Subject: Framework tender for caged inspection drones

Hello,

I buy inspection equipment for a group of public power and water utilities. Our crews still put up scaffolds inside boilers, tanks and turbine halls to look at welds and linings. We want to send in a folding camera quadcopter in a ball-shaped cage instead. The framework will call off about 2,000 sets a year.

Crews carry it in, cage on, through round access openings 700 mm across. Ready to fly it may weigh 1.3 kg. It must hover for 22 minutes on a charge, at a draw of 160 W, from 15.4 V packs, which our chargers serve. It carries nothing but its own camera: 20 megapixels, steadied, and able to look from straight down to 30 degrees above level. With the camera level, no part of the cage may cross the middle of the picture.

It will touch things. The cage must keep flat walls, floors and roofs off the propellers, and the set must survive running nose-first into a wall at 3 m/s. When a piece of the cage breaks, the crew must be able to change it on site by hand. Packs are changed without tools and with the cage on. Out of the cage and without propellers, the aircraft must fold into a case pocket of 250 x 125 x 100 mm.

The plant is shut down when we fly: dry, dusty, 0 to 40 °C, lit by our own lamps. Pictures leave on a microSD card or by USB-C, both within reach while the cage is on.

This is a premium tool. Price is scored in the tender, and so is the cost of repairs.

We expect a maker with the usual set-up of the light drone trade: assembly and test benches, a machine shop, sheet and tube work, printers, and suppliers for castings, forgings, extrusions, mouldings in plastic, rubber and metal, composites, springs, circuit boards and finishes.

Regards,
Group Procurement, Inspection Equipment

---

**What the openings and the walls ask for**

At 1,107 g, each of four rotors must hold 1.107 x 9.81 / 4 = 2.7 N. The 700 mm opening limits the cage across one axis only, since a hand can steer it through. The hardest load is the 3 m/s knock: 0.91 kg of aircraft brings 4.1 J. If cage and mount give 83 mm, the peak is 2 x 4.1 / 0.083 = 100 N, or 50 N on each side. That give is an estimate still to be tested.

**A cage that stands still**

Hoops round the four 219 mm propellers would be lighter, but leave the discs open to roofs and floors. A ball that turns freely rolls along walls, but carries its rods past the lens. I fix the ball on a transverse bar, turned by 26.5 degrees so that one hexagon lies ahead of the camera. From the lens at level, its edges lie about 30 degrees down, 42 up and 35 to each side.

The cage is about 598 mm along the bar and 622 mm at most across it, so it goes through the opening bar first. It stands on four nodes.

**Ninety rods that a hand can change**

Moulded half shells would need very large tools, and one crack would scrap half a cage. I use 90 pultruded carbon tubes, 3 mm outside and 2 mm inside, in ten lengths. The bore saves 44% of a solid rod's mass for 20% of its stiffness. They push into 60 moulded TPU nodes of five shapes, whose 2.8 mm sockets grip by 0.2 mm. A broken rod is meant to pull out by hand. The two end rods are glued in the bars' sleeves and can't be parted from them on site, so the spare is bar, key, sleeve and end rod in one piece. The crew pulls the rod's two nodes off, undoes one thumbscrew and draws the bar out sideways.

**Bringing the knock into the aircraft**

A bar straight through would cross the battery. So there are two carbon tubes, 10 x 8 mm, each ending beside the fuselage in a glass-filled nylon cradle. The belly sits on the cradle's runners, and two pegs fix it fore and aft. An aluminium bridge over the back closes the ring.

The bars lie 10 mm ahead of the cradle's middle. There the rear propellers' discs miss them by about 3 mm in plan. In line with the middle, blades that rise an estimated 10 mm under thrust would reach the bar.

The load enters at the cage's end rod, 233 mm from the socket's mouth: 50 x 233 = 11.7 N·m, or 200 MPa in the tube. The socket is 29.5 mm deep; half that depth would double the force couple in the nylon. A key and one M3 thumbscrew keep each bar in and stop it turning. The screw sits 12 mm under the bar's axis, so its 12 mm head passes the bar by 1 mm and fingers reach it from below and from both sides.

**Folding round a battery**

Rigid arms would be about 320 mm wide. The front arms swing back 119.5 degrees. If the rear arms folded forward at the same height, their pods would lie beside the 83 mm head: 83 + 2 x 25.6 = 134 mm, over the 125 allowed. So the rear arms turn over on oblique, level axes and lie lower. Folded, the aircraft is 214 x 105 x 85 mm.

Face cams under 54 N springs hold the arms. In front the detent gives 54 x tan(52° + 6°) x 4 mm = 0.35 N·m, against a motor reaction of 0.11. Behind, 40-degree flanks give 0.22 N·m, and thrust holds the open arm on its stop. The pivots are metal injection moulded in stainless steel, because small pins, ridges and hollow bores come out in one piece. The cams are sintered.

**Rotors and supply**

Full thrust is 6.6 N a rotor, 2.4 times the weight in all, and asks 0.1 N·m at 9,000 rpm. A direct-drive motor of 800 rpm/V gives 0.07 N·m rated and 0.11 peak. At the peak it draws 0.11 / 0.0119 = 9.2 A, so four draw 37 A. With the main board's 1 A that is 38 A, under the 40 A for which the pack's connector is rated. Each shaft runs in two 683 bearings 9.5 mm apart.

The blades are glass-filled nylon, hinged on brass bushes so that the rivets do not clamp them. The front discs run 26 mm above the rear ones, because the two overlap by about 2 mm in plan.

Four 3,850 mAh cells give 15.4 V and 59 Wh.

**A steady picture**

Three bought hollow motors turn the camera in pan, roll and tilt. Taking the gimbal as 75 g at 25 mm, pan's 0.012 N·m gives 256 rad/s², so it reaches 120 degrees a second in under 10 ms. Four silicone dampers carry it, meant for about 40 Hz against the rotors' 96 Hz in hover. Fork, camera case and camera back are die-cast aluminium; the link and the damper plate are cut sheet.

**Shells and processes**

The fuselage is PC-ABS, injection moulded with 1.2 mm walls. Bosses, camera seats and board room come out of the mould, and 2,000 sets a year are meant to carry the tools. The bottom shell's vents are open to its rim, where the skin leans by 3 degrees, so the mould's halves close on each other there and need no slide. Arms, cradle and propellers are PA6-GF30 for stiffness. Motor bases, bells and shafts are turned, as they must run true.

The 5 W processor sits over a die-cast finned plate in the belly, and a 20 mm fan blows through its inner channels.

**Wires, assembly and service**

Motor wires pass beside the front pivots and through the hollow rear ones. Fifteen fine wires run down the gimbal's hollow shafts.

Motors go on the arms first, then hinges and arms on the middle frame, power board, gimbal, top shell, main board and heat sink. Every lead of the main board plugs in on its underside before the bottom shell shuts. The front propellers go on last, after the cage.

To change a pack, the crew undoes two thumbscrews, lifts the bridge and squeezes two latches. The pack, 94 x 67 mm over its latches, leaves through the top hexagon, about 209 mm long.

**Against the brief**

- 700 mm opening: met, 622 mm. The 656 mm or more that the knock asks for must be checked against it once the give is measured.
- 1.3 kg: met at 1,107 g. Cage and mount are now estimated at 255 g, not the 200 g allotted, which would make 1.16 kg. The larger cage and cells asked for below come on top, so the sum must be checked against 1.3 kg again.
- 22 minutes at 160 W and 15.4 V: missed, since charge must be kept to land. The controller lands the aircraft at 10% of charge, before an empty pack drops it. At 1,107 g, 59.3 / 160 gives 22.2 minutes on paper to an empty pack, and 20.0 to that landing. At 1.16 kg it falls to about 20.7 minutes, or 0.345 hours, and 18.6 to the landing, and the draw rises to 59.3 / 0.345 = 172 W. Both miss, so cage and mount must shed the excess and whatever larger cells add. At 160 W the pack must hold 160 x 22 / 60 / 0.9 = 65 Wh, or about 4,240 mAh a cell. Those cells need a larger bay, still to be worked out within the case pocket. The voltage is met, 4 x 3.85 = 15.4 V, but the buyer must be asked whether the chargers suit the cells' full voltage and the pack's six-blade socket.
- Camera: 20 megapixels, met. It is steadied on three axes, but the dampers' 40 Hz has yet to be measured. Tilt runs from 135 degrees down to 45 up, met. The level view is clear in the middle, met: panned about 33 degrees aside, a rod would cross it, so within 10 degrees of level the controller stops pan at 20 degrees and turns the aircraft instead. The larger cage asked for below brings that rod a few degrees nearer, which the 33 - 20 = 13 degrees between them allow. Looking down, rods cross the picture too.
- Flat walls off the propellers: met at rest, by about 25 mm at the rear tips, which come closest. In motion it isn't shown: if the cage gives there as assumed ahead, a touch at 3 x 25 / 83 = 0.9 m/s uses up those 25 mm. The larger cage must be sized there too, for a speed to be asked of the buyer. A pipe end narrower than an opening can still get in.
- 3 m/s: missed on these figures, and still to be tested. The front discs stand about 66 mm behind the rods that would reach them, less than the 83 mm of give assumed, so blades would touch; the cage must grow by at least 83 - 66 = 17 mm all round the bar, to 656 mm, and gains weight. Longer rods also bend more: if all grow by the same 6%, the give rises by about 1.06^1.5 = 1.09 times, to some 91 mm, and 17 mm isn't enough. Size and rod stiffness have to be worked out together, from a measured give. The cradle's nylon dowels, which hold the bridge, are the mount's weakest place. If they take the whole moment, each has 12.7 N·m / 18.4 mm = 690 N. At 4 mm thick that would be 55 MPa in shear and about 88 MPa in bending, close to the 100 MPa or so that moist glass-filled nylon bears. They are 5 mm thick, which makes it 35 and 45 MPa.
- Cage repair by hand: to be tested, since the sockets' tight grip decides how hard a rod is to pull, and most of all for a half cage, which leaves eight rods at once. No piece needs a tool. A broken end rod costs its bar as well.
- Pack change without tools, cage on: met.
- Folded size: met, 214 x 105 x 85 mm.
- Card and USB-C: met. The USB mouth is 13 x 7.2 mm, and a full-size plug passes the cradle by 0.8 mm. The card's slot clears it by 1 mm, and a hand reaches both through the side hexagons, about 195 mm wide.
- Dust and 0 to 40 °C: to be tested. The motors are open for cooling and have no seals. The processor's temperature at 40 °C and the charge that the cells give at 0 °C must be worked out first.
- Price and repair cost: not costed. The many moulds keep the weight low, but both costs are scored, so tools, pieces and spares must be priced before the offer, over a term that the buyer has to name.

The model below doesn't yet have the larger cage, the larger cells with their bay, or the weight to be shed from cage and mount. Its release waits for all of them and for the open tests.

design.py (build123d, millimetres) builds the pieces and their assembly, and ends with product, the parts list, where each made piece names the folder of its shop programs. Its other words: bodies: what moves as one, the first standing still; joins: how the copies of a body hold; joints: a tree, each at 0 in the pose drawn; stops: copies that meet at the end of a range; followers: pushed along until they touch; springs: their two ends; cables: drawn only; order: each copy with the way it comes from, and how far; show: about six seconds of the product at work; yearly: how many are made in a year; spec: the ratings, loads, sizes and flows of such a product; drives: what moves each axis; tools: tool points with their payload; balances: it walks, flies, swims or balances. Part 1 of 4:

FILE: design.py
"""Folding camera quadcopter in a ball cage of carbon rods. The nose points to -y, the aircraft's left is +x."""

import functools
import itertools
import math

from build123d import *


# ---- Cage. Corners of one octant: along the bar, along the pole rod, across both.
CORNERS = {"S": (295, 73, 0), "E": (291, 151, 100), "D": (230, 233, 88), "H": (255, 73, 194), "B": (138, 275, 97),
           "F": (138, 119, 246), "A": (70, 227, 193), "T": (70, 307, 0), "G": (70, 0, 285)}
LINKS = ("SE", "ED", "EH", "DB", "HF", "BT", "BA", "FA", "FG")      # rods within an octant
SPANS = {"S": 1, "H": 1, "D": 2, "A": 0, "T": 0, "G": 0}            # rods across a mirror plane, by its axis
NODE_KINDS = {"Node": (110, 10.5, "FATG"), "Wide node": (130, 12, "HB"), "Tee node": (161, 13, "D"),
              "Steep node": (111, 18.5, "E"), "Flat node": (104, 1, "S")}      # opening, dip, corners
CAGE_LEAN = 26.5                 # turn about the bar that lays one belt hexagon on the floor
CENTRE = 294.5                   # bar above the floor
ROD_D, ROD_BORE = 3, 2
NODE_R, NODE_H, NODE_LOBE = 8.6, 7.6, 7
NODE_SEAT, NODE_BORE, NODE_MOUTH, NODE_LEAD = 2.2, 2.8, -0.9, 3.8      # sockets 0.2 tight on the rods, with a countersunk mouth
BAR_D, BAR_BORE, BAR_FROM, BAR_TO = 10, 8, 32.5, 275      # its inner end lies in the cradle's pillar
BAR_Y = -10                      # the bar lies ahead of the rear propellers' discs, which rise under thrust
SLEEVE_FROM, SLEEVE_D, SLEEVE_NECK = 260, 13, 11.5
BLOCK_TO, KEY_TO, BLOCK_W, BLOCK_TOP, BLOCK_LOW = 62, 65, 18, 10.5, -7.5
KEY_SLOT, KEY_FLOOR, KEY_L, KEY_SCREW, KEY_EAR = (10, 7, 8.4), 46.2, 9, -12, 8      # the key screw's head passes the bar by 1
SOCKET_PLAY = 0.04, 0.3          # of the bar, a side, at its drafted socket's floor and mouth
SOCKET_W, SOCKET_ROOF = 16, (8.5, 4)      # within the pillar: the socket's outside, and its roof's ridge and eaves
KNOB_X, EAR_LOW, EAR_TOP, PILLAR_X, FLANK_X, KEEL = 40, 13.5, 15.5, 44.5, 34.5, -60.5
CRADLE_W, CRADLE_WEB, CRADLE_R, INSERT_HOLE = 14, 2.4, 0.8, (4, 5.5)
PILLAR_W, PILLAR_WALL, DOWEL_D, DOWEL_AT = 24, 2.2, 5, (41, 9.2)
PILLAR_FROM, PILLAR_SWELL = BAR_Y - BLOCK_W / 2, 0.6      # the pillar's front is flush with the block's, and its flank leans where the mould's parting steps
RUNNER_FROM, RUNNER_TO, RUNNER_RIB, BELLY_PEG = -53, 25, 18.5, (3.9, 5)
BRIDGE_W, BRIDGE_EAR, DOWEL_HOLE = 18, (12, 28), 5.4      # the holes take up the 0.3 by which cradle and bridge scatter over their span
BRIDGE_END, BRIDGE_CROWN, BRIDGE_R, BRIDGE_SLOPE, BRIDGE_BEND = 46, 17.2, 100, 9, 6      # of its underside, but the bend's radius is of its top
CLAMP_PAD = 24, 12, 3            # 0.9 into the battery's crown: about 35 N once bridge and lid have given

# ---- Fuselage. Heights count from the bar; plans are the left half, (x, y, corner radius).
WALL = 1.2
CORNER, ROOM_R, ROOT_R, CREASE_R = WALL / 2, 0.8, WALL / 4, 6      # inside radii: between walls, at the roots of ribs and bosses, under the back's creases
SHUT_OFF = 3                     # lean of the edges along which a mould's halves close on each other
SEAM, CHIN, DECK, SPLIT, BELLY, GROUND = 3, -14, -26, -37, -52, -68
CHIN_TOP, DECK_TOP, FLOOR = CHIN + 1.5, DECK + WALL, BELLY + WALL
WAIST, TUCK = 29.5, 0.8          # half width at the seam, and how far the walls draw in down to the split
HEAD = [(20.5, -118, 2.5), (23.5, -113, 1.5), (35.5, -112.5, 4), (38.5, -92, 30), (41.5, -60, 20), (42.5, -38.3, 4)]
TAIL = [(26, 71, 10), (18, 82, 8)]
HULL = [(10, -56.5, 10), (25.6, -65.5, 1.5), (WAIST, -51, 12), (WAIST, 58, 10), *TAIL]
BAY_FROM, BAY_TO = -38, 56.3     # battery bay
BACK = [(-122, 5.4, 20, 5.2, 4.8), (-100, 11.3, 21, 9.8, 4.6), (-78, 15.2, 22, 12.8, 4.4), (-55, 17, 22, 14.2, 4.2),
        (-20, 16.2, 20, 13.8, 1.5), (20, 14, 19, 12, 1), (56, 11.8, 18, 10.2, 1), (86, 8, 14, 7.2, 3)]      # y, crown, crease x and z, edge z
EYE_AT, EYE_D = (28.6, -4), 9.4
CHEEK, CHEEK_LOW = ((24.6, -62.9), (33, -73.5)), -26      # from the hull's tip out under the head, between the gimbal's sweep and the folded rear pod
VENT_W, VENT_PITCH, VENT_Z, GILL, GILL_Z = 2, 3.6, (-46, -28), (27, -60, -57.5), (-43, -27)
REAR_EYE_AT, SIDE_EYE_AT, DOWN_EYES, LENS_D = (9, -8), (65.5, -8), (-35, 48), 5
EYE_BODY, EYE_TALL, EYE_SEATS = 8, 11, {"front": 110.6, "rear": 79.3, "side": 24.6, "belly": BELLY + 2.5}      # where each camera's shoulder bears
RANGER_UP, RANGER_DOWN, BELLY_LAMP, FOOT_AT = 73, 59, (11.5, 48), (17.5, 62)
HOOD_SCREWS, TAIL_SCREW, BELLY_SCREWS = [(31, -94), (32.5, -66)], (10, 63.5), [(18, -49), (9, 70)]
TOWER_TOP = -2                   # where the cover screws' heads bear
PILOT, CLEAR, BOSS = 1.35, 1.9, 3.8      # for 1.7 mm screws in plastic

# ---- Boards and cooling
BOARD_END = 41
POWER_W, POWER_Z, POWER_T, POWER_SCREW = 46, -33.5, 1.6, (19.5, 37.5)
BRIDGES, PHASE_PITCH, LAMP_PADS = {"front": (11, -24), "rear": (11, 31)}, 5, {"front": (21.2, -32), "rear": (12, 38.5)}
COAX_AT, GNSS_PLUG, PAD_PITCH, POWER_LINK, POWER_NOTCH = (22.3, -29.6), (-6, 10), 1.8, (-3.8, 2), 3
MAIN_W, MAIN_Z, MAIN_T, SINK_SCREWS = 53, -42, 1, [(22.5, -23.5), (22.5, 25)]
SINK_Z, SINK_T, SINK_WINDOW, SINK_EAR = -46.2, 1.5, (29, -25, 27), 2.8
FIN_GAP, OUTER_GROOVES, INNER_GROOVES = 1.7, (-3.75, 0, 3.75), (-11.9, -8.2, 8.2, 11.9)
# One keyed socket for each lead, all under the main board: a row facing ahead, a row facing astern, and a column on each side of the heat sink.
FRONT_PLUGS, FRONT_ROW = {"Gimbal": 16, "Left eye": 2.7, "Inertial module": -4.8, "Satellite board": -13.1, "Right eye": -21.4}, -35.5
REAR_PLUGS, REAR_ROW = {"Left side eye": 21.8, "Left rear eye": 14.2, "Upper ranger": 6.6, "Right rear eye": -14.2, "Right side eye": -21.8}, 38.3
SIDE_PLUGS, SIDE_COLUMN = {("Front belly eye", "Fan"): -5.5, ("Lower ranger", "Rear belly eye"): 5, ("Left lamp", "Right lamp"): 15.5}, 20.5
PLUGS = {**{name: (x, FRONT_ROW) for name, x in FRONT_PLUGS.items()}, **{name: (x, REAR_ROW) for name, x in REAR_PLUGS.items()},
         **{name: (s * SIDE_COLUMN, y) for pair, y in SIDE_PLUGS.items() for name, s in zip(pair, (1, -1))}, "Power link": (POWER_LINK[0], 35.8)}
GNSS_AT, GNSS_SIZE, GNSS_Z, GNSS_SCREW = -62, (36, 28), 4, (14.5, 10.5)
CHIP_AT, USB_AT, CARD_AT, HEADER_AT, FAN_AT, IMU_AT = 0, -14, 14, -31.3, -45.5, -67
FAN_SIZE, FAN_WALL = 20, -48      # a bulkhead round the fan parts the inlets from the board room
USB_MOUTH, USB_Z = (13, 7.2), MAIN_Z + MAIN_T + 1.7      # passes a USB-C plug's overmould of 12.35 x 6.5

GROMMET, WIRE_FORKS = (4.1, 2.6, 4.5), {"front": (15, -31.5, -29), "rear": (7.5, 46.5, -36)}      # outside, bore, length; where its flange bears
LEAD_CLAMP, CLAMP_AT, LAMP_WAY, COAX_WAY = (4, 5.8, 3), (21.5, -43.1), (21.5, -41.3), (COAX_AT[0], -43.5)      # 0.4 wider than the deck's slot

# ---- Battery
CELL, CELL_AT = (46, 80, 6.8), 13
PACK_LOW, PACK_TOP, PACK_WALL = DECK_TOP + 0.3, SEAM + WALL, 1.1
CELL_LOW, SHIELD_T, SHIELD_R, TOP_SHIELD, END_SHIELD = PACK_LOW + PACK_WALL, 0.5, 2, CELL[:2], (24, 16)
CELL_ROOF = CELL_LOW + 4 * CELL[2] + SHIELD_T + 2.5      # the cells may swell by 9% before they meet anything
LATCH_AT, LATCH_W, LATCH_TRAVEL, LATCH_STEM, LATCH_Z, HOOK_Z = 24, 11, 1.8, 6, CELL_ROOF + 2, (-4.2, -1.5)
HOOK_X, LATCH_TAIL = 29.3, -6.5      # the hook catches by 1.1; the tail stops on the case's wall
BUTTON_W, BUTTON_T, BUTTON_Z = 16, 2, (SEAM + 0.2, 8.4)      # pressed home, it still stands 2 proud for the fingers to lift by
PACK_BOARD_AT, PACK_BOARD, PACK_BOARD_Z, PACK_RIBS, KEY_AT = -13, (50, 42, 1.2), CELL_ROOF + 0.4, (-22, 6.5), -22
GAUGE_AT, GAUGE_PITCH, CELL_TABS, PACK_LEADS = -11, 4, 13, 5

FRONT_HINGE, FRONT_L, FRONT_SWEEP, FRONT_FOLD = (37, -45), 128, 29.5, 119.5
FRONT_ROWS = [(0, 6.8, 2.4, -14.5), (14, 6.8, 2.6, -15.3), (34, 6.6, 2.4, -16.5), (60, 6.3, -0.3, -18.1), (102, 5.8, -5.2, -20.6),
              (114, 5.8, -12.2, -21.3), (121, 5.8, -12.6, -21.6)]
FRONT_SEAM, DROOP = -11.3, 0.06  # the seam's height at the hinge, and its fall along the arm
FRONT_POD, POD_R = (-12, -22), 12.8
KNUCKLE_R, KNUCKLE_LOW, KNUCKLE_TOP = 7.3, -9.5, 2.7
LEG_AT, LEG_LEAN, LEG_L = 3.5, 15, 47
ARM_LUG, ARM_LUG_AT = (7, 3.6, 0.8), {"front": (60, -0.3), "rear": (50, 4.4)}      # the small lug on each arm's back
REAR_HINGE, REAR_L, REAR_SWEEP = (39.5, 48, SPLIT), 110, 33
REAR_AXIS = (REAR_SWEEP - 90) / 2      # half way between the arm open and folded forward
REAR_ROWS = [(0, 3.6, 6, -6), (13, 5.2, 7.6, -7.6), (50, 5.2, 4.4, -9.9), (92, 5, 0.2, -12), (104, 5, -1.6, -12.6)]
REAR_POD, REAR_FOOT, HIP_R = (-1, -13), -19, 8
POD_SCREW, POD_TURN, ARM_WALL = 9.4, 68, 1.2
FRONT_ARM_SCREW, REAR_ARM_SCREW = (24, -3), (24, -1.9)

# ---- Folding hinges
CAM_D, CAM_H, CAM_KEY, CAM_LIFT, CAM_ROOM, RIDGE_W = 9, 2.6, (2, 5.6), 0.5, 9.3, 0.8
CAM_FLANK, CAM_KEYS = {"front": 52, "rear": 40}, {"front": (0, 180), "rear": (158, 202)}
DETENT_D, DETENT_WIRE, DETENT_L, DETENT_FREE = 8.4, 1.2, 5.8, 7.7
PIN_D, CAM_BORE, PIVOT_SCREW, PIVOT_FOOT, PIVOT_REAR, PIVOT_CROSS, KNUCKLE_ROOF = 4, {"front": 4.4, "rear": 5.2}, -13, 1.5, 4.5, 1.8, 1.3
PIVOT_BOSS, PIN_TOP, PIN_GROOVE = 9.25, 5, (1.6, KNUCKLE_TOP - 0.05, KNUCKLE_TOP + 0.6)      # DIN 6799 3.2
HIP_FACE, HIP_WALL, HIP_FLANGE, JOURNAL_D, JOURNAL_FLATS, JOURNAL_BORE, ROOT_SCREW = -6.5, 4.2, 2.4, 7.6, 5.6, 3.55, -3.3
HIP_CAM = HIP_FACE - HIP_WALL - HIP_FLANGE - 0.1
HIP_END = HIP_CAM - CAM_H - DETENT_L
HIP_LUGS, HIP_LUG_T, END_SCREW, END_PLATE, PLATE_BORE = [(-13.5, -10.4), (-18.7, -10.4)], 2.4, 6.3, 1.2, 5
HIP_RIB_T, HIP_RIB_LOW, HIP_RIB_ARCH = 1.4, -35.4, (14, 2.6)      # the rib through the lugs' bosses; half width and rise of its arch over the motor leads

# ---- Rotors: 2.7 N each at 5,750 rpm, and 6.6 N for 0.1 N m at 9,000. Heights count from the pod's top.
BELL_D, BELL_LOW, BELL_TOP, BELL_ROOF = 24, 3.4, 17.5, 15.5
BASE_H, TUBE_D, TUBE_TOP, MOTOR_PCD, LEAD_AT = 3, 9, 12.5, 15, 8.2
BEARING, BEARINGS_AT = (3, 7, 3), (0, 9.5)                             # 683
STATOR_D, STATOR_LOW, STATOR_H, SLOTS, POLES = 19.5, 4.8, 7.5, 12, 14
SEAT_TOP, SEAT_SCREW, SPRING_LOW, SPRING_ROOM = 19.5, 7.6, 18.7, 10.9
LOCKS = {1: (6.6, 4.7), -1: (5.8, 5.3)}      # post and reach of the ears, by hand: neither hub goes on the other's seat
HUB_SKIRT, BLADE_BUSH = (8.8, 20.2), (3.2, 2.05)
HUB_LOW, BLADE_LOW, BLADE_TOP, CAP_TOP, BLADE_PIN = 22.5, 24, 26.5, 28, 11
BLADE = [(13, 7.2, 0, 0, 2.2, 25.25), (18, 7.6, 0, 0, 2.2, 25.25), (23, 13, 15, 0, 2.1, 25.25),      # the neck lies flat and on the line of the blade's pull
         (33, 23, 22, -1.5, 1.9, 24.2), (46, 26, 19, -1.5, 1.7, 23.9), (62, 24, 15, -1, 1.5, 23.8),
         (80, 19.5, 12, -0.5, 1.3, 23.6), (98, 13.5, 10, -1, 1.1, 23.2), (109.5, 5, 9, -5, 1, 23)]      # radius, chord, pitch angle, sweep, thickness, height
AEROFOIL = [(0, 0), (0.25, 0.55), (0.5, 0.9), (0.72, 1), (0.88, 0.78), (1, 0.3)]      # shares of chord and of the thickness over the least
BLADE_LEAST, BLADE_EDGE, BLADE_TAPER = 0.9, 0.3, 0.8      # the mould fills no thinner wall, so nose and tail draw in to their land within 0.8
BLADE_EYE, GATE_FLAT, SEAT_R = 8.4, 0.5, 10.2      # the flat behind the eye keeps the gate's vestige off the hub
BLADE_FOLD = (-110.5, 109.5)     # until the blade meets its hub
ROTOR_POSE = {"front left": 90, "front right": 90, "rear left": 0, "rear right": 70}

# ---- Gimbal. Sizes count from the point where its axes meet.
GIMBAL, TILT_POSE = (0, -94, -39), 45
CAMERA_W, CAMERA_H, CAMERA_FRONT, CAMERA_REAR, CAMERA_END = 27, 25, -17.5, 8, 12
DRUM_D, DRUM_IN, DRUM_OUT, FORK_OUT, FORK_BACK = 13, CAMERA_W / 2, 19.5, 24.5, 23
LINK_T, FLAT_D, ROLL_L, PAN_L, PAN_LOW, FLAT_PCD, TILT_PCD = 2, 20, 8, 10, 24, 12, 8
DAMPERS, DAMPER_SEAT, DAMPER_WAIST, PLATE_T = (16, 12), CHIN + 3.7, 2.6, 1
PLATE_Z = GIMBAL[2] + PAN_LOW + PAN_L

SIDES = {"left": 1, "right": -1}
CUT = Mode.SUBTRACT


# ---------------------------------------------------------------- shapes that the pieces are built from

def polar(r, angle):
    return r * math.cos(math.radians(angle)), r * math.sin(math.radians(angle))


def both(*points):
    """Each point, and its twin on the other side."""
    return [(s * p[0], *p[1:]) for p in points for s in (1, -1)]


def whole(half):
    """A plan from its left half."""
    return [*half, *[(-x, y, r) for x, y, r in reversed(half)]]


def oblong(w, y0, y1, r=0.0):
    return whole([(w / 2, y0, r), (w / 2, y1, r)])


def outline(plan, plane=Plane.XY, inset=0.0, least=0.4):
    """The closed line through a plan's corners (anticlockwise), rounded by their radii and drawn in by inset; no radius falls under least."""
    corners, ends = [Vector(x, y) for x, y, _ in plan], []
    for k, (p, (_, _, r)) in enumerate(zip(corners, plan)):
        a, b = (p - corners[k - 1]).normalized(), (corners[(k + 1) % len(plan)] - p).normalized()
        turn = math.atan2(a.cross(b).Z, a.dot(b))
        inward = Vector(-a.Y - b.Y, a.X + b.X).normalized()
        p, way = p + inward * (inset / math.cos(turn / 2)), math.copysign(1, turn)
        r = max(r - way * inset, least) if r else 0
        run = r * abs(math.tan(turn / 2))
        ends.append([plane.from_local_coords(q) for q in (p - a * run, p + inward * (way * r * (1 / math.cos(turn / 2) - 1)), p + b * run)])
    edges = []
    for k, (first, middle, last) in enumerate(ends):
        if plan[k][2]:
            edges.append(Edge.make_three_point_arc(first, middle, last))
        edges.append(Edge.make_line(last, ends[(k + 1) % len(plan)][0]))
    return Wire(edges)


def tub(plan, *levels, at=Plane.XY, least=0.4):
    """A drafted solid of that plan, through levels of (height, inset)."""
    return Solid.make_loft([outline(plan, at.offset(z), inset, least) for z, inset in levels], ruled=True)


def inside_corners(part, least=30, most=150):
    """The edges at which two faces meet in a hollow, and turn by least to most degrees."""
    sides = {}
    for face in part.faces():
        for edge in face.edges():
            sides.setdefault(edge, []).append((face.normal_at(edge @ 0.5), edge % 0.5))
    return ShapeList(edge for edge, ((a, ahead), *others) in sides.items() for b, _ in others if least < a.get_angle(b) < most and a.cross(b).dot(ahead) < 0)


def prism(plan, z0, z1, at=Plane.XY):
    return Solid.extrude(Face(outline([(*p, 0)[:3] for p in plan], at.offset(z0))), at.z_dir * (z1 - z0))


def rib(w, y0, y1, root, tip, r=0.0, draft=1.0, at=Plane.XY):
    """A rib or a pocket's steel, of that size at its tip and wider at its root."""
    return tub(oblong(w, y0, y1, r), (root, -abs(tip - root) * math.tan(math.radians(draft))), (tip, 0), at=at)


def peg(spot, root, tip, d, draft=1.0, at=Plane.XY):
    """A boss or a cored hole, of diameter d at its tip and wider at its root."""
    base = Plane(at.from_local_coords((*spot, root)), x_dir=at.x_dir, z_dir=at.z_dir * (tip - root))
    if not draft:
        return Solid.make_cylinder(d / 2, abs(tip - root), base)
    return Solid.make_cone(d / 2 + abs(tip - root) * math.tan(math.radians(draft)), d / 2, abs(tip - root), base)


def pin(spot, z0, z1, d, at=Plane.XY):
    return peg(spot, z0, z1, d, 0, at)


def turned(*profile, at=Plane.XY):
    """A solid of revolution through (radius, height)."""
    return Solid.revolve(Face(Wire.make_polygon([at.from_local_coords((r, 0, z)) for r, z in profile])), 360, Axis(at.origin, at.z_dir))


def groove(r, z0, z1):
    return turned((r, z0), (r + 5, z0), (r + 5, z1), (r, z1))


def even(rows, count):
    """Rows at even steps, on curves that pass through the given ones without overshooting."""
    steps = [b[0] - a[0] for a, b in zip(rows, rows[1:])]
    rates = [[(v - u) / h for u, v in zip(a, b)] for a, b, h in zip(rows, rows[1:], steps)]
    slopes = [rates[0], *([2 * p * q / (p + q) if p * q > 0 else 0 for p, q in zip(a, b)] for a, b in zip(rates, rates[1:])), rates[-1]]
    out = []
    for i in range(count):
        x = rows[0][0] + i * sum(steps) / (count - 1)
        k = min(sum(r[0] <= x for r in rows), len(steps)) - 1
        t, h = (x - rows[k][0]) / steps[k], steps[k]
        out.append([(1 + 2 * t) * (1 - t) ** 2 * a + t * (1 - t) ** 2 * h * p + t * t * (3 - 2 * t) * b + t * t * (t - 1) * h * q
                    for a, b, p, q in zip(rows[k], rows[k + 1], slopes[k], slopes[k + 1])])
    return out


def along(azimuth, origin=(0, 0, 0)):
    """An upright plane that faces that way; its y is up."""
    return Plane(origin, x_dir=(*polar(1, azimuth + 90), 0), z_dir=(*polar(1, azimuth), 0))


AHEAD, ASTERN, LEFT, RIGHT = along(-90), along(90), along(0), along(180)
BAR_LEFT, BAR_RIGHT = along(0, (0, BAR_Y, 0)), along(180, (0, BAR_Y, 0))


# ---------------------------------------------------------------- cage

def node_axes(opening, dip):
    """The planes that face along a node's three sockets."""
    return [Plane((0, 0, NODE_MOUTH + NODE_R * math.sin(math.radians(dip))), x_dir=(*polar(1, a + 90), 0), z_dir=(*polar(math.cos(math.radians(dip)), a), -math.sin(math.radians(dip))))
            for a in (0, 180 - opening / 2, 180 + opening / 2)]


def node_body(kind):
    """Three arms with a small lobe between each pair."""
    opening = NODE_KINDS[kind][0]
    ways, plan = (0, 180 - opening / 2, 180 + opening / 2, 360), []
    for a, b in zip(ways, ways[1:]):
        flank = math.degrees(math.atan(NODE_LOBE / 2 / NODE_R))
        tip, gap = math.hypot(NODE_R, NODE_LOBE / 2), (b - a) / 2
        plan += [(*polar(tip, a - flank), 1.5), (*polar(tip, a + flank), 1.5), (*polar(6.4, a + gap * 0.64), 0.5),
                 (*polar(7.6, a + gap), 1.2), (*polar(6.4, b - gap * 0.64), 0.5)]
    with BuildPart() as part:
        add(tub(plan, (-NODE_H / 2, 0), (NODE_H / 2, 0.2)))
        add(turned((0, -5), (11, -5), (11, 1.6), (4.5, NODE_H / 2 - 0.2), (0, NODE_H / 2 - 0.2)), mode=Mode.INTERSECT)
    return part.part


def node_mouth(kind):
    """How far along its axis a socket opens."""
    return round(NODE_R / math.cos(math.radians(NODE_KINDS[kind][1])), 1)


def node(kind):
    """Hard polyurethane, Shore 72 D: it grips the rods, so that a broken one can be changed, and one shape serves corners that differ by up to 3 degrees."""
    mouth, r, lead = node_mouth(kind), NODE_BORE / 2, NODE_LEAD / 2
    with BuildPart() as part:
        add(node_body(kind))
        add([turned((0, NODE_SEAT), (r, NODE_SEAT), (r, mouth - lead + r), (lead + 1, mouth + 1), (0, mouth + 1), at=at) for at in node_axes(*NODE_KINDS[kind][:2])], mode=CUT)
    return part.part


def make_node():
    return node("Node")


def make_wide_node():
    return node("Wide node")


def make_tee_node():
    return node("Tee node")


def make_steep_node():
    return node("Steep node")


def make_flat_node():
    return node("Flat node")


def cage_layout():
    """Each node's kind and place, and each rod's length, place and two nodes."""
    def spot(name, signs):
        return name, tuple(s * c for s, c in zip(signs, CORNERS[name]))

    octants = list(itertools.product((1, -1), repeat=3))
    edges = {tuple(sorted((spot(a, o), spot(b, o)))) for a, b in LINKS for o in octants}
    edges |= {tuple(sorted((spot(a, o), spot(a, [-s if k == i else s for k, s in enumerate(o)])))) for a, i in SPANS.items() for o in octants}
    edges = sorted(edges)
    world = {n: Vector(n[1][0], -n[1][2], n[1][1]).rotate(Axis.X, CAGE_LEAN) + Vector(0, BAR_Y, CENTRE) for e in edges for n in e}
    nodes, grips = {}, {}
    for n, p in sorted(world.items()):
        kind = next(k for k, v in NODE_KINDS.items() if n[0] in v[2])
        opening, dip = NODE_KINDS[kind][:2]
        ways = {m: (world[m] - p).normalized() for e in edges if n in e for m in e if m != n}
        a, b, c = ways.values()
        up = (b - a).cross(c - a).normalized()
        up *= math.copysign(1, up.dot(p - Vector(0, BAR_Y, CENTRE)))
        flat = [(w - up * w.dot(up)).normalized() for w in (a, b, c)]
        stem = min(range(3), key=lambda k: abs(flat[k - 1].get_angle(flat[k - 2]) - opening))
        place = Plane(p, x_dir=(flat[stem] * 2 - (flat[stem - 1] + flat[stem - 2]).normalized()), z_dir=up).location
        nodes[n] = kind, place
        for m, w in ways.items():
            socket = max((Plane(place * at.location) for at in node_axes(opening, dip)), key=lambda at: at.z_dir.dot(w))
            grips[n, m] = socket.origin + socket.z_dir * (NODE_SEAT + NODE_R) / 2
    rods = []
    for n, m in edges:
        a, b = grips[n, m], grips[m, n]
        rods.append((math.floor((b - a).length + NODE_R - NODE_SEAT - 0.15), Plane((a + b) / 2, z_dir=b - a).location, n, m))
    lengths = {rod[0] for rod in rods}      # rods within a millimetre are cut alike
    return nodes, sorted(((rod[0] - (rod[0] - 1 in lengths), *rod[1:]) for rod in rods), key=lambda rod: rod[0])


NODES, RODS = cage_layout()
POLE_RODS = [rod for rod in RODS if rod[2][0] == rod[3][0] == "S"]
POLE_X = abs(POLE_RODS[0][1].position.X)


def tube(d, bore, z0, z1):
    with BuildPart() as part:
        add(pin((0, 0), z0, z1, d))
        add(pin((0, 0), z0, z1, bore), mode=CUT)
    return part.part


@functools.cache
def make_rod(length):
    return tube(ROD_D, ROD_BORE, -length / 2, length / 2)


def make_bar():
    return tube(BAR_D, BAR_BORE, BAR_FROM, BAR_TO)


def sleeve_socket():
    end = POLE_X - SLEEVE_FROM
    return turned((0, -20), (BAR_D / 2 + 0.6, -20), (BAR_D / 2 + 0.6, 0), (BAR_D / 2 + 0.18, 0.5), (BAR_D / 2 + 0.04, BAR_TO - SLEEVE_FROM),
                  (4.1, BAR_TO - SLEEVE_FROM), (3.8, end + 2.3), (0, end + 2.3), at=LEFT)


def make_bar_sleeve():
    """Bonded on the bar's end; a cage rod runs through its head."""
    end, r, neck = POLE_X - SLEEVE_FROM, SLEEVE_D / 2, SLEEVE_NECK / 2
    with BuildPart() as part:
        add(turned((0, 0), (r + 0.2, 0), (r + 0.2, 17), (neck, 18), (neck, end - 5), (r, end - 3.5), (r, end + 2.8), (r - 1, end + 3.8), (0, end + 3.8), at=LEFT))
        add(sleeve_socket(), mode=CUT)
        add(pin((end, 0), -8, 8, ROD_D + 0.1), mode=CUT)
    return part.part


KNOBS, DOWELS, BELLY_PEGS = both((KNOB_X, 0)), both(DOWEL_AT, (DOWEL_AT[0], -DOWEL_AT[1])), both(BELLY_SCREWS[0])
PILLAR_FLOOR = BLOCK_LOW + PILLAR_WALL - 0.4
CRADLE_OUTSIDE = whole([(27, KEEL, 2), (FLANK_X, -54, 2), (FLANK_X, -38, 10), (PILLAR_X - 0.3, BLOCK_LOW, 0), (PILLAR_X - 0.3, BLOCK_LOW + 1, 0)])
CRADLE_INSIDE = whole([(23.3, BELLY, 1), (28.8, -46.7, 1), (30.2, EAR_LOW + 3, 0)])      # 0.3 off the fuselage's sides
RUNNER = [(15.4, BELLY + 1, 0), (15.4, BELLY - 2.6, 0), (24.4, BELLY - 2.6, 0), (31, -48.3, 0), (31, -45.4, 0), (26, -45.4, 0)]
KEEL_POCKET = whole([(26.3, KEEL + 2, 1), (FLANK_X - 1.8, -53.2, 1), (FLANK_X - 1.8, -37.7, 10), (42.4, BLOCK_LOW, 1),
                     (31.6, BLOCK_LOW, 1), (30.6, -47.5, 2), (24.1, BELLY - 2, 2)])


def parted(plan, width):
    """That plan, seen from ahead, drafted both ways from its middle."""
    return tub(plan, (-width / 2, width / 200), (0, 0), (width / 2, width / 200), at=AHEAD)


def sided(plan, s):
    """A plan of the left side, on that side."""
    return plan if s > 0 else [(-x, y, r) for x, y, r in reversed(plan)]


def span(x0, x1, y0, y1, r=0.0):
    return [(x1, y0, r), (x1, y1, r), (x0, y1, r), (x0, y0, r)]


def bar_socket(at):
    """The block's end face, the bar's socket through block and pillar, the slot for the key's tongue over it and the hole for the key screw's insert under it."""
    floor, (inner, mouth) = BAR_FROM - 0.3, (BAR_D / 2 + play for play in SOCKET_PLAY)
    return [turned((0, floor), (inner, floor), (mouth, BLOCK_TO - 0.5), (mouth + 0.5, BLOCK_TO), (mouth + 0.5, 85), (0, 85), at=at),
            rib(*KEY_SLOT, 85, KEY_FLOOR, 0.5, 0.6, at), pin((0, KEY_SCREW), BLOCK_TO - INSERT_HOLE[1], BLOCK_TO + 1, INSERT_HOLE[0], at),
            prism(oblong(BLOCK_W + 2, KEY_SCREW - KEY_EAR, BLOCK_TOP + 1), BLOCK_TO, 85, at)]


def pillar_room(s):
    """The hollows of a pillar, round the posts of its insert and its two dowels: a deep one behind the bar's socket, and two on the socket's gabled roof, whose wall backs the front dowel.."""
    half, posts = PILLAR_W / 2 - PILLAR_WALL, ((KNOBS, 2 * INSERT_HOLE[0] - 0.4), (DOWELS, DOWEL_D + 0.2))
    (ridge, eaves), rear = SOCKET_ROOF, BAR_Y + SOCKET_W / 2
    hollows = (rear, half, PILLAR_FLOOR), (-half, rear - PILLAR_WALL, eaves), (PILLAR_FROM + PILLAR_WALL, -PILLAR_W / 2, eaves)      # from, to, floor
    with BuildPart() as room:
        add([tub(sided(span(30.1 + PILLAR_WALL, PILLAR_X - PILLAR_WALL, y0, y1, 1), s), (floor, (EAR_LOW + 1 - floor) / 100), (EAR_LOW + 1, 0)) for y0, y1, floor in hollows])
        add([peg(p, PILLAR_FLOOR - 1, EAR_LOW, d, 0.5) for spots, d in posts for p in spots], mode=CUT)
        add(prism([(SOCKET_W / 2, eaves), (0, ridge), (-SOCKET_W / 2, eaves)], -PILLAR_X, PILLAR_X, BAR_LEFT), mode=CUT)
        floors = room.faces().filter_by(lambda face: face.normal_at().Z < -0.5 and face.center().Z < ridge)
        fillet(floors.edges(), CORNER)
    return room.part


@functools.cache
def cradle_room():
    """All that is open from above: the room for the fuselage round its two pegs, the bridge's seats round their dowels, the hollow pillars and the inserts' holes."""
    d, high = BELLY_PEG
    with BuildPart() as room:
        add(Solid.extrude(Face(outline(CRADLE_INSIDE, AHEAD.offset(-RUNNER_TO - 2))), (0, RUNNER_FROM - RUNNER_TO - 4, 0)))
        add(prism(oblong(2 * PILLAR_X + 2, RUNNER_FROM - 2, RUNNER_TO + 2), EAR_LOW, 40))
        add([pillar_room(s) for s in (1, -1)])
        add([turned((0, EAR_LOW - 1), (DOWEL_D / 2, EAR_LOW - 1), (DOWEL_D / 2, EAR_TOP - 0.4), (DOWEL_D / 2 - 0.4, EAR_TOP), (0, EAR_TOP), at=Plane((*p, 0))) for p in DOWELS], mode=CUT)
        add([turned((0, BELLY - 1), (d / 2, BELLY - 1), (d / 2 - 0.06, BELLY + high - 0.8), (d / 2 - 0.8, BELLY + high), (0, BELLY + high), at=Plane((*p, 0))) for p in BELLY_PEGS], mode=CUT)
        add([h for p in KNOBS for h in (pin(p, EAR_LOW - INSERT_HOLE[1], EAR_LOW + 1, INSERT_HOLE[0]), peg(p, EAR_LOW, PILLAR_FLOOR + 1, 3.2, 0.6))])
    return room.part


def runner(s):
    """A ribbed rail along one edge of the belly.."""
    ribs = [outline(sided(span(RUNNER_RIB - w / 2, RUNNER_RIB + w / 2, low, BELLY - 1), s), AHEAD.offset(-y))
            for y, w, low in ((RUNNER_TO - 1, 2.4, BELLY - 4), (0, 2.9, KEEL + 0.3), (RUNNER_FROM + 1, 1.9, BELLY - 4.5))]
    with BuildPart() as rail:
        add(tub(sided(RUNNER, s), (-RUNNER_TO, RUNNER_TO / 100), (0, 0), (-RUNNER_FROM, -RUNNER_FROM / 100), at=AHEAD))
        add(Solid.make_loft(ribs, ruled=True))
        fillet(inside_corners(rail.part, 60), CORNER)
    return rail.part


def pillar(s):
    """Its underside is drafted both ways from the yoke's web, and its flank from the bar."""
    stations = (PILLAR_W / 2, 0, 0), (0, 0, 0), (BAR_Y, PILLAR_SWELL, BAR_Y), (PILLAR_FROM, PILLAR_SWELL, BAR_Y)      # y, the flank's swell, its crest
    return Solid.make_loft([outline(sided(span(29, PILLAR_X + swell - abs(y - crest) / 100, BLOCK_LOW - 0.4 + abs(y) / 100, EAR_TOP + 1), s), AHEAD.offset(-y))
                            for y, swell, crest in stations], ruled=True)


def bar_post(s):
    """The bar's block, with the lug for its key's screw, on the pillar."""
    with BuildPart() as post:
        with Locations((0, BAR_Y, 0)):
            add(parted(sided(span(PILLAR_X - 1, BLOCK_TO + 1, BLOCK_LOW - 0.1, BLOCK_TOP, 0.5), s), BLOCK_W))
            add(parted(sided(span(BLOCK_TO - KEY_EAR, BLOCK_TO + 0.8, KEY_SCREW - KEY_EAR / 2, BLOCK_LOW + 0.8, 0.5), s), KEY_EAR))
        fillet(inside_corners(post.part), CRADLE_R)
        add(pillar(s))
        fillet(inside_corners(post.part).filter_by_position(Axis.Z, 0, EAR_TOP), CRADLE_R)
    return post.part


def cradle_body():
    """Yoke, posts and runners, as the mould's two halves form them."""
    with BuildPart() as body:
        add(parted(CRADLE_OUTSIDE, CRADLE_W))
        add([tub(KEEL_POCKET, (CRADLE_WEB / 2, 0.1), (CRADLE_W / 2 + 1, 0), at=at) for at in (AHEAD, ASTERN)], mode=CUT)
        fillet(inside_corners(body.part), CRADLE_R)
        add([bar_post(1), bar_post(-1), runner(1), runner(-1), *[pin(p, BELLY - 1, BELLY + BELLY_PEG[1] + 1, BELLY_PEG[0] + 0.5) for p in BELLY_PEGS]])
    return body.part


def make_cradle():
    """A yoke with two runners on which the belly sits; their pegs enter the wells of the belly's front screws, and fix the aircraft fore and aft.
    Each bar's block stands on a boxed pillar, and the dowelled bridge closes the two to a ring that carries the bars' bending both ways."""
    with BuildPart() as part:
        add(cradle_body())
        add([*bar_socket(BAR_LEFT), *bar_socket(BAR_RIGHT), cradle_room()], mode=CUT)
    return part.part


BRIDGE_T = EAR_TOP - EAR_LOW
BRIDGE_APEX = BRIDGE_CROWN + BRIDGE_R * (1 / math.cos(math.radians(BRIDGE_SLOPE)) - 1)
BRIDGE_FOOT = (BRIDGE_APEX - EAR_LOW) / math.tan(math.radians(BRIDGE_SLOPE))


def bridge_blank(longer=0.0):
    with BuildSketch() as blank:
        Rectangle(2 * KNOB_X, BRIDGE_W)
        with Locations(*both((BRIDGE_END + longer - BRIDGE_EAR[0] / 2, 0))):
            RectangleRounded(*BRIDGE_EAR, 3)
        with Locations(*both((KNOB_X + longer, 0))):
            Circle(1.7, mode=CUT)
        with Locations(*[(x + math.copysign(longer, x), y) for x, y in DOWELS]):
            Circle(DOWEL_HOLE / 2, mode=CUT)
    return blank.sketch


def make_bridge():
    """An arched strip over the back; the two thumbscrews draw it down over the dowels of the cradle's pillars."""
    slope, end = math.radians(BRIDGE_SLOPE), BRIDGE_END + 1
    foot, knee = (BRIDGE_FOOT, EAR_LOW, BRIDGE_BEND + BRIDGE_T), (BRIDGE_FOOT + BRIDGE_T * math.tan(slope / 2), EAR_TOP, BRIDGE_BEND)
    section = [(0, BRIDGE_APEX, BRIDGE_R), foot, (end, EAR_LOW), (end, EAR_TOP), knee, (0, BRIDGE_APEX + BRIDGE_T / math.cos(slope), BRIDGE_R + BRIDGE_T),
               (-knee[0], *knee[1:]), (-end, EAR_TOP), (-end, EAR_LOW), (-foot[0], *foot[1:])]
    with BuildPart() as part:
        extrude(bridge_blank(), amount=2 * EAR_TOP)
        add(prism(section, -PILLAR_W, PILLAR_W, AHEAD), mode=Mode.INTERSECT)
    return part.part


def make_clamp_pad():
    """Stuck under the bridge's crown, and drawn at its free thickness."""
    length, width, thick = CLAMP_PAD
    centre = 0, BRIDGE_CROWN - BRIDGE_R
    with BuildPart() as part:
        add(prism(oblong(length, -width / 2, width / 2), 0, EAR_TOP + 5))
        add(pin(centre, -width, width, 2 * BRIDGE_R, AHEAD), mode=Mode.INTERSECT)
        add(pin(centre, -width, width, 2 * (BRIDGE_R - thick), AHEAD), mode=CUT)
    return part.part


def make_bar_key():
    """A collar bonded on the bar. Its own z runs along the bar. Its tongue keeps the cage from turning in the cradle, and the screw through its ear keeps the bar in."""
    (w, low, top), half, ear = KEY_SLOT, BLOCK_W / 2 - 0.2, KEY_EAR / 2
    plan = whole([(ear, KEY_SCREW - ear, 2), (ear, BLOCK_LOW, 1), (half, BLOCK_LOW, 1), (half, BLOCK_TOP, 1)])
    with BuildPart() as part:
        add(tub(plan, (BLOCK_TO, 0), (KEY_TO, 0.15)))
        add(rib(w - 0.05, low + 0.02, top - 0.02, BLOCK_TO + 0.5, BLOCK_TO - KEY_L, 0.5, 0.6))
        add([pin((0, 0), BLOCK_TO, KEY_TO, BAR_D + 0.08), pin((0, KEY_SCREW), BLOCK_TO, KEY_TO, 3.4)], mode=CUT)
    return part.part


KNOB_D, KNOB_NECK, KNOB_H, KNOB_UNDER = 12.5, 7.2, 12.5, 6
KNOB_SHANK, KNOB_RELIEF = 5.8, (1.15, 1.1)      # M3
KNOB_PROFILE = [(1.15, -KNOB_SHANK), (1.5, 0.35 - KNOB_SHANK), (1.5, 0), (KNOB_NECK / 2, 0), (KNOB_NECK / 2, KNOB_UNDER),
                (KNOB_D / 2 - 1, KNOB_UNDER), (KNOB_D / 2, KNOB_UNDER + 1), (KNOB_D / 2, KNOB_H - 0.6), (KNOB_D / 2 - 0.6, KNOB_H)]


def make_thumbscrew():
    with BuildPart() as part:
        add(turned((0, -KNOB_SHANK), *KNOB_PROFILE, (0, KNOB_H)))
        add(groove(KNOB_RELIEF[0], -KNOB_RELIEF[1], 0), mode=CUT)
    return part.part


# ---------------------------------------------------------------- fuselage

@functools.cache
def back(drop=0.0):
    """The crowned back with its two creases, which top shell, battery and tail cover share."""
    sections = []
    for y, crown, x, crease, edge in even(BACK, 12):
        p = [Vector(u, y, v - drop) for u, v in ((-46, -5), (-46, edge), (-x, crease), (0, crown), (x, crease), (46, edge), (46, -5))]
        sections.append(Wire([Edge.make_line(p[0], p[1]), Edge.make_line(p[1], p[2]), Edge.make_three_point_arc(*p[2:5]),
                              Edge.make_line(p[4], p[5]), Edge.make_line(p[5], p[6]), Edge.make_line(p[6], p[0])]))
    return Solid.make_loft(sections)


def lid(plan, rim, wall=0.0):
    """A part of the back over that plan; with wall, the room under it."""
    return tub(plan, (rim - bool(wall), wall - 0.04 * bool(wall)), (rim + 17, wall + 0.7), least=ROOM_R if wall else 0.4) & back(wall)


def lid_shell(plan, rim):
    """That part of the back, hollowed, with its inside corners rounded."""
    with BuildPart() as part:
        add(lid(plan, rim))
        add(lid(plan, rim, WALL), mode=CUT)
        fillet(inside_corners(part.part, 2, 30), CREASE_R)
        fillet(inside_corners(part.part), CORNER)
    return part.part


def under_back(*solids):
    """Bosses and ribs, ended within the back's wall."""
    return [s & back(WALL / 2) for s in solids]


HOOD_PLAN = whole(HEAD)
PACK_PLAN = oblong(2 * WAIST, BAY_FROM, BAY_TO, 2)
TAIL_PLAN = whole([(WAIST, BAY_TO + 0.6, 1), *TAIL])      # the battery passes clear of the gate's vestige
PIVOTS = both(FRONT_HINGE)
PIVOT_SCREWS = both((FRONT_HINGE[0] - 1.5, FRONT_HINGE[1] + PIVOT_SCREW))
DAMPER_SPOTS = both(*[(DAMPERS[0], GIMBAL[1] + s * DAMPERS[1]) for s in (1, -1)])
POWER_SCREWS = both(POWER_SCREW, (POWER_SCREW[0], -POWER_SCREW[1]))
GNSS_SCREWS = both(*[(GNSS_SCREW[0], GNSS_AT + s * GNSS_SCREW[1]) for s in (1, -1)])
FRONT_EYES = [AHEAD.location * Pos(*p, EYE_SEATS["front"]) for p in both(EYE_AT)]
TAIL_EYES = [*[ASTERN.location * Pos(*p, EYE_SEATS["rear"]) for p in both(REAR_EYE_AT)],
             *[at.location * Pos(*p, EYE_SEATS["side"]) for at, p in zip((LEFT, RIGHT), both(SIDE_EYE_AT))]]


def hip(s):
    """The rear hinge's place on that side: x runs outward along its axis."""
    return Pos(s * REAR_HINGE[0], *REAR_HINGE[1:]) * Rot(0, 0, REAR_AXIS if s > 0 else 180 - REAR_AXIS) * Rot(90 - 90 * s, 0, 0)


HIP_SCREWS = [tuple((hip(s) * Pos(*p, 0)).position)[:2] for s in (1, -1) for p in HIP_LUGS]


def hip_seats(grown=0.0):
    return [hip(s) * pin((0, 0), HIP_END - END_PLATE - 0.4 - grown, HIP_FACE + 3, 2 * (HIP_R + grown) + 0.2, LEFT) for s in (1, -1)]


def head_body():
    """Its sides lean by 3 degrees."""
    return tub(HOOD_PLAN, (CHIN, 1.6), (CHIN + 1.2, 0.83), (SEAM, 0))


def upper_room(wall=WALL):
    """The frame's room above its deck and in its head."""
    grown = WALL - wall
    return [tub(whole(HULL), (DECK_TOP - grown, wall + 0.56), (SEAM + 1, wall - 0.02), least=ROOM_R),
            tub(HOOD_PLAN, (CHIN_TOP - grown, wall + 0.9), (SEAM + 2, wall - 0.1), least=ROOM_R)]


def knuckle_rooms(grown=0.0):
    """Where the front arms swing; the forward face is the open arm's stop."""
    rooms = []
    for s in (1, -1):
        plan = [(-7.8, -3.3, 0), (-4, -7.6, 0), (2, -7.6, 0), (5, -6.7, 0), (16, -6.7, 0), (16, 13, 0), (-6, 13, 0), (-9.5, 6, 0)]
        plan = plan if s > 0 else [(x, -y, r) for x, y, r in reversed(plan)]
        rooms.append(front(s) * tub(plan, (CHIN_TOP - grown, 0.06 - grown), (SEAM + 3, -0.2 - grown)))
    return rooms


def frame_windows():
    """Holes in the frame's sides, by the way that their steel leaves."""
    hook = HOOK_Z[0] - 0.2, HOOK_Z[1] + 0.1
    windows = {"-Y": [peg(p, 140, 110, EYE_D + 0.1, 0.5, AHEAD) for p in both(EYE_AT)],
               "+Y": [peg(p, 104, 79, LENS_D + 0.1, 0.5, ASTERN) for p in both(REAR_EYE_AT)]}
    for name, s, at in (("+X", 1, LEFT), ("-X", -1, RIGHT)):
        windows[name] = [peg((s * SIDE_EYE_AT[0], SIDE_EYE_AT[1]), 66, EYE_SEATS["side"] - 0.5, LENS_D + 0.1, 0.5, at),
                         rib(LATCH_W + 0.6, *hook, 66, 27.2, draft=0.5, at=at.shift_origin((0, LATCH_AT, 0)))]
    return windows


def tower(spot, root, top, head):
    """A hollow post that takes a screw from below: its outside, and what is cut from it."""
    return peg(spot, root + 0.5, top, 6.1), [peg(spot, root - 1, head, 3.7), pin(spot, head, top + 1, CLEAR)]


def eye_seat(place, s, floor, high, cheek_top):
    """Two lands for a camera's shoulder, and on side s a cheek that squares its body. They rise from the floor; heights count from the lens."""
    eye, half = Plane(place), EYE_BODY / 2
    ribs = (1.3, half - 0.35, -0.08, high / 2), (1.3, 0.35 - half, -0.08, high / 2), (0.9, s * (half + 0.6), 2.5, cheek_top)
    return [rib(w, -4, back, floor - 0.3, eye.origin.Z + top, draft=0.5, at=Plane((*tuple(eye.from_local_coords((x, 0, 0)))[:2], 0), x_dir=eye.x_dir, z_dir=(0, 0, 1))) for w, x, back, top in ribs]


def cheek(s):
    """The web that sweeps from the hull's tip up and out under the head."""
    (x0, y0), (x1, y1) = CHEEK
    at = Plane((s * x0, y0, 0), x_dir=(y1 - y0, s * (x0 - x1), 0), z_dir=(0, 0, 1))
    return Solid.make_loft([outline(oblong(w, 0, length, 0.5), at.offset(z)) for w, length, z in ((1.2, 1.6, CHEEK_LOW), (1.8, math.dist(*CHEEK), CHIN + 0.3))])


def side_notches(end):
    """Air inlets behind the gimbal, a gill in each cheek, air outlets in the tail and the sockets' mouths: their lower (0) or upper (1) parts, open to the split."""
    slots = [(VENT_PITCH * k, VENT_W, -64, -53.5, VENT_Z[end]) for k in range(-5, 6)] + [(VENT_PITCH * k, VENT_W, 78.5, 83, VENT_Z[end]) for k in range(-4, 5)]
    slots += [(s * GILL[0], 5, *GILL[1:], GILL_Z[end]) for s in (1, -1)]
    slots += [(28.4, 3.4, USB_AT - USB_MOUTH[0] / 2, USB_AT + USB_MOUTH[0] / 2, USB_Z + (end - 0.5) * USB_MOUTH[1])]
    slots += [(-28.2, 3.4, CARD_AT - 6, CARD_AT + 6, MAIN_Z + 0.8)] * (1 - end)      # microSD, 11 wide
    return [rib(w, y0, y1, SPLIT + 2 - 4 * end, tip, at=Plane((x, 0, 0))) for x, w, y0, y1, tip in slots]

def fan_wall(root, room):
    """The bulkhead's two wings beside the fan, as far as the split."""
    return [rib(20, FAN_WALL - 0.6, FAN_WALL + 0.6, root, SPLIT, draft=0.6, at=Plane((s * (FAN_SIZE / 2 + 10.3), 0, 0))) & room for s in (1, -1)]


def hip_rib():
    """A chevron under the deck, along both rear hinges' bosses: it carries their pull to the side walls and, at its point, to the battery bay's bulkhead.."""
    (x, y), slant = HIP_SCREWS[0], math.radians(REAR_AXIS)
    point, end, half = y - x * math.tan(slant), y + (WAIST - x) * math.tan(slant), HIP_RIB_T / 2 / math.cos(slant)
    plan = [(0, point - half, 2), (WAIST, end - half, 0), (WAIST, end + half, 0), (0, point + half, 2 + HIP_RIB_T), (-WAIST, end + half, 0), (-WAIST, end - half, 0)]
    (w, rise), low = HIP_RIB_ARCH, HIP_RIB_LOW
    return tub(plan, (low, 0), (DECK + 0.5, -0.1)) - prism([(-w, low), (w, low), (0, low + rise, 10)], 0, BAY_TO + 5, ASTERN)


def make_middle_frame():
    """Head, battery bay and upper board room in one moulding. Its inside is."""
    towers = [tower(p, CHIN, TOWER_TOP + 1.5, TOWER_TOP) for p in both(*HOOD_SCREWS)] + [tower(p, DECK, TOWER_TOP + 1.5, TOWER_TOP) for p in both(TAIL_SCREW)]
    bosses = [(p, low) for spots, low in ((POWER_SCREWS, POWER_Z + POWER_T), (both(*SINK_SCREWS), MAIN_Z + MAIN_T), (both(*BELLY_SCREWS), SPLIT), (HIP_SCREWS, SPLIT + HIP_LUG_T / 2)) for p in spots]
    forks = [(Plane((x, y + math.copysign(1, y), 0)), z) for x, y, z in both(*WIRE_FORKS.values())]      # they grip the motor leads' grommets
    with BuildPart() as part:
        add(tub(whole(HULL), (SPLIT, TUCK), (SEAM, 0)))
        add(head_body())
        add(upper_room(), mode=CUT)
        add(tub(whole(HULL), (SPLIT - 1, TUCK + 1.1), (DECK, TUCK + 1.35), least=ROOM_R), mode=CUT)
        bay = tub(whole(HULL), (DECK + 0.3, 1.2), (SEAM, 0.6))
        for y in (BAY_FROM - 0.8, BAY_TO + 0.8):      # bulkheads
            add(rib(60, y - 0.5, y + 0.5, DECK + 0.5, SEAM, draft=0.7) & bay)
        board_room = tub(whole(HULL), (SPLIT - 1, TUCK + 0.6), (DECK + 1, TUCK + 0.6))
        add(fan_wall(DECK + 0.5, board_room))
        fillet(inside_corners(part.part), CORNER)
        add([t[0] for t in towers])
        add([peg(p, CHIN + 0.5, CHIN + 7, 4.4) for p in PIVOT_SCREWS])
        add([peg(p, CHIN + 0.5, DAMPER_SEAT, 9, 8) for p in DAMPER_SPOTS])
        add([peg(p, DECK + 0.5, low, BOSS) for p, low in bosses])
        add([rib(6.6, -1, 1, DECK + 0.5, z - 2.4, draft=0.5, at=at) for at, z in forks])
        add(hip_rib() & board_room)
        fillet(inside_corners(part.part), ROOT_R)
        add(rib(FAN_SIZE + 2, FAN_WALL - 0.45, FAN_WALL + 0.45, DECK + 0.4, FLOOR + FAN_SIZE + 0.2, draft=0.6))
        tail, head = upper_room(WALL / 2)
        add([cheek(s) - tail for s in (1, -1)])
        add([r & head for place, s in zip(FRONT_EYES, (-1, 1)) for r in eye_seat(place, s, CHIN_TOP, EYE_TALL, -EYE_D / 3)])
        add([r & tail for place, s in zip(TAIL_EYES, (-1, 1, -1, 1)) for r in eye_seat(place, s, DECK_TOP, EYE_BODY, 0)])
        add(knuckle_rooms(), mode=CUT)
        add([pin(p, CHIN, CHIN_TOP, 2 * KNUCKLE_R) for p in PIVOTS])
        add([pin(p, CHIN - 1, CHIN_TOP + 1, PIVOT_BOSS + 0.25) for p in PIVOTS], mode=CUT)
        add([peg(p, CHIN - 1, CHIN + 6, 1.6, 0.5) for p in PIVOT_SCREWS], mode=CUT)
        add([peg(p, CHIN - 1, DAMPER_SEAT - WALL, 6.8, 8) for p in DAMPER_SPOTS], mode=CUT)
        add([pin(p, CHIN, SEAM, 3.6) for p in DAMPER_SPOTS], mode=CUT)
        add(pin(GIMBAL[:2], CHIN - 1, CHIN_TOP + 1, FLAT_D + 4), mode=CUT)
        add([c for t in towers for c in t[1]], mode=CUT)
        add([peg(p, low - 1, low + 6, PILOT - 0.1, 0.5) for p, low in bosses], mode=CUT)
        add(prism(oblong(22, HEADER_AT - 3.6, HEADER_AT + 3.6, 1), DECK - 1, DECK_TOP + 1), mode=CUT)      # battery header
        add(prism(oblong(47, -45.8, -40.4, 1), DECK - 1, DECK_TOP + 1), mode=CUT)                          # cable ways
        add(prism(oblong(9, 59.5, 66, 1), DECK - 1, DECK_TOP + 1), mode=CUT)
        add([rib(GROMMET[0] - 0.3, -2, 2, z - 3, z + GROMMET[0] / 2, at=at) for at, z in forks], mode=CUT)
        add(hip_seats(), mode=CUT)
        add(side_notches(1), mode=CUT)
        add([w for side in frame_windows().values() for w in side], mode=CUT)
    return part.part


def make_top_shell():
    bosses = [(p, TOWER_TOP + 1.5) for p in both(*HOOD_SCREWS)] + [(p, GNSS_Z + 1) for p in GNSS_SCREWS]
    with BuildPart() as part:
        add(lid_shell(HOOD_PLAN, SEAM))
        add(under_back(*[peg(p, 18, low, BOSS) for p, low in bosses]))
        fillet(inside_corners(part.part), ROOT_R)
        add([peg(p, low - 1, low + 5.6, PILOT - 0.1, 0.5) for p, low in bosses], mode=CUT)
        add(under_back(*[peg(p, 12, PIN_GROOVE[2] + 0.3, 7) for p in PIVOTS]))      # sockets of the pivot pins
        add([pin(p, SEAM, PIN_TOP + 0.4, PIN_D + 0.15) for p in PIVOTS], mode=CUT)
    return part.part


def ranger_window(y, z0, z1):
    return prism(oblong(9.1, y - 2.05, y + 2.05, 1), z0, z1)


def make_tail_cover():
    with BuildPart() as part:
        add(lid_shell(TAIL_PLAN, SEAM))
        add(under_back(*[peg(p, 14, TOWER_TOP + 1.5, BOSS) for p in both(TAIL_SCREW)]))
        fillet(inside_corners(part.part), ROOT_R)
        add([peg(p, TOWER_TOP, TOWER_TOP + 7.1, PILOT - 0.1, 0.5) for p in both(TAIL_SCREW)], mode=CUT)
        add(ranger_window(RANGER_UP, SEAM, 14), mode=CUT)
    return part.part


def belly(wall=0.0):
    return tub(whole(HULL), (BELLY + wall, 6.4 + wall * 0.45), (-46.5 + wall * 0.4, TUCK + 0.5 + wall), (SPLIT + bool(wall), TUCK + wall), least=ROOM_R if wall else 0.4)


def make_bottom_shell():
    towers = [tower(p, BELLY, SPLIT, SPLIT - 1.5) for p in both(*BELLY_SCREWS)]
    with BuildPart() as part:
        add(belly())
        add(belly(WALL), mode=CUT)
        fillet(inside_corners(part.part), CORNER)
        for x, y in both(FOOT_AT):
            add(tub([(x + u, v, r) for u, v, r in oblong(2.2, y - 2.5, y + 2.5, 0.9)], (GROUND, 0), (BELLY + 0.5, -0.5)))
            add(Solid.make_loft([outline([(x + u, v, r) for u, v, r in oblong(w, y - run, y, 0.4)], Plane.XY.offset(z))
                                 for w, run, z in ((1.4, 2, GROUND + 1), (2.2, 10, BELLY + 0.4))]))
        add(fan_wall(BELLY + 0.5, belly(WALL / 2)))
        add([t[0] for t in towers])
        fillet(inside_corners(part.part).filter_by_position(Axis.Z, BELLY + 0.1, SPLIT), ROOT_R)
        add([c for t in towers for c in t[1]], mode=CUT)
        add([rib(w, y - EYE_BODY / 2, y + EYE_BODY / 2, BELLY + 0.5, EYE_SEATS["belly"] + high, draft=0.6, at=Plane((x, 0, 0)))      # the cameras' lands and cheeks
             for y in DOWN_EYES for w, x, high in ((1.3, EYE_BODY / 2 - 0.35, 0), (1.3, 0.35 - EYE_BODY / 2, 0), (1.1, EYE_BODY / 2 + 0.65, 1.8))])
        fillet(inside_corners(part.part).filter_by_position(Axis.Z, FLOOR - 0.1, FLOOR + 0.1).filter_by(lambda edge: edge.length > EYE_BODY), ROOT_R)
        add([rib(1, FAN_AT - 3, FAN_AT + 2.5, BELLY + 0.5, FLOOR + 6, at=Plane((s * 10.7, 0, 0))) for s in (1, -1)])      # fan guides
        add(prism(oblong(SINK_WINDOW[0] + 0.4, SINK_WINDOW[1] - 0.2, SINK_WINDOW[2] + 0.2, 1), BELLY - 1, FLOOR + 1), mode=CUT)
        add([pin((0, y), BELLY - 1, FLOOR + 1, LENS_D + 0.1) for y in DOWN_EYES], mode=CUT)
        add([pin(p, BELLY - 1, FLOOR + 1, 6.1) for p in both(BELLY_LAMP)], mode=CUT)
        add(ranger_window(RANGER_DOWN, BELLY - 1, FLOOR + 1), mode=CUT)
        add(side_notches(0), mode=CUT)
        add(hip_seats(), mode=CUT)
    return part.part


def sink_channels():
    """The grooves inside, open at both ends, through which the fan blows."""
    return [rib(FIN_GAP, SINK_WINDOW[1] - 4, SINK_WINDOW[2] + 4, SINK_Z + SINK_T + 1, FLOOR + 0.2, draft=4, at=Plane((x, 0, 0))) for x in INNER_GROOVES]


def heat_sink_casting():
    w, y0, y1 = SINK_WINDOW
    with BuildPart() as part:
        add(prism(oblong(w + 2, y0 - 1, y1 + 0.5, 2.5), SINK_Z, SINK_Z + SINK_T))
        add([prism(oblong(2 * (x + SINK_EAR), y - SINK_EAR, y + SINK_EAR, 2.5), SINK_Z, SINK_Z + SINK_T) for x, y in SINK_SCREWS])
        add(tub(oblong(w, y0, y1, 1), (BELLY, 0.3), (SINK_Z + 0.2, 0)))
        add([rib(FIN_GAP, y0 + 2, y1 - 2, BELLY - 1, SINK_Z, 0.8, 4, Plane((x, 0, 0))) for x in OUTER_GROOVES], mode=CUT)
        add(sink_channels(), mode=CUT)
        add([peg(p, SINK_Z + 1, MAIN_Z, 4.4, 2) for p in both(*SINK_SCREWS)])
    return part.part


def make_heat_sink():
    """Screwed under the main board, it fills the belly's window, with fins in the fan's air inside and in the wind outside.."""
    with BuildPart() as part:
        add(heat_sink_casting())
        add([pin(p, SINK_Z - 1, MAIN_Z + 1, 2) for p in both(*SINK_SCREWS)], mode=CUT)
    return part.part


def make_lead_clamp():
    """Silicone, squeezed into the end of the deck's slot. The lamp pair and the antenna lead enter by slits, which the slot's edges shut.."""
    w, length, high = LEAD_CLAMP
    with BuildPart() as part:
        with BuildSketch():
            RectangleRounded(w, length, 1.2)
            for (x, y), d, way_out in ((LAMP_WAY, 0.9, 90), (COAX_WAY, 0.85, 0)):
                with Locations(Pos(x - CLAMP_AT[0], y - CLAMP_AT[1]) * Rot(0, 0, way_out)):
                    Circle(d / 2, mode=CUT)
                    Rectangle(2, 0.3, align=(Align.MIN, Align.CENTER), mode=CUT)
        extrude(amount=high / 2, both=True)
    return part.part
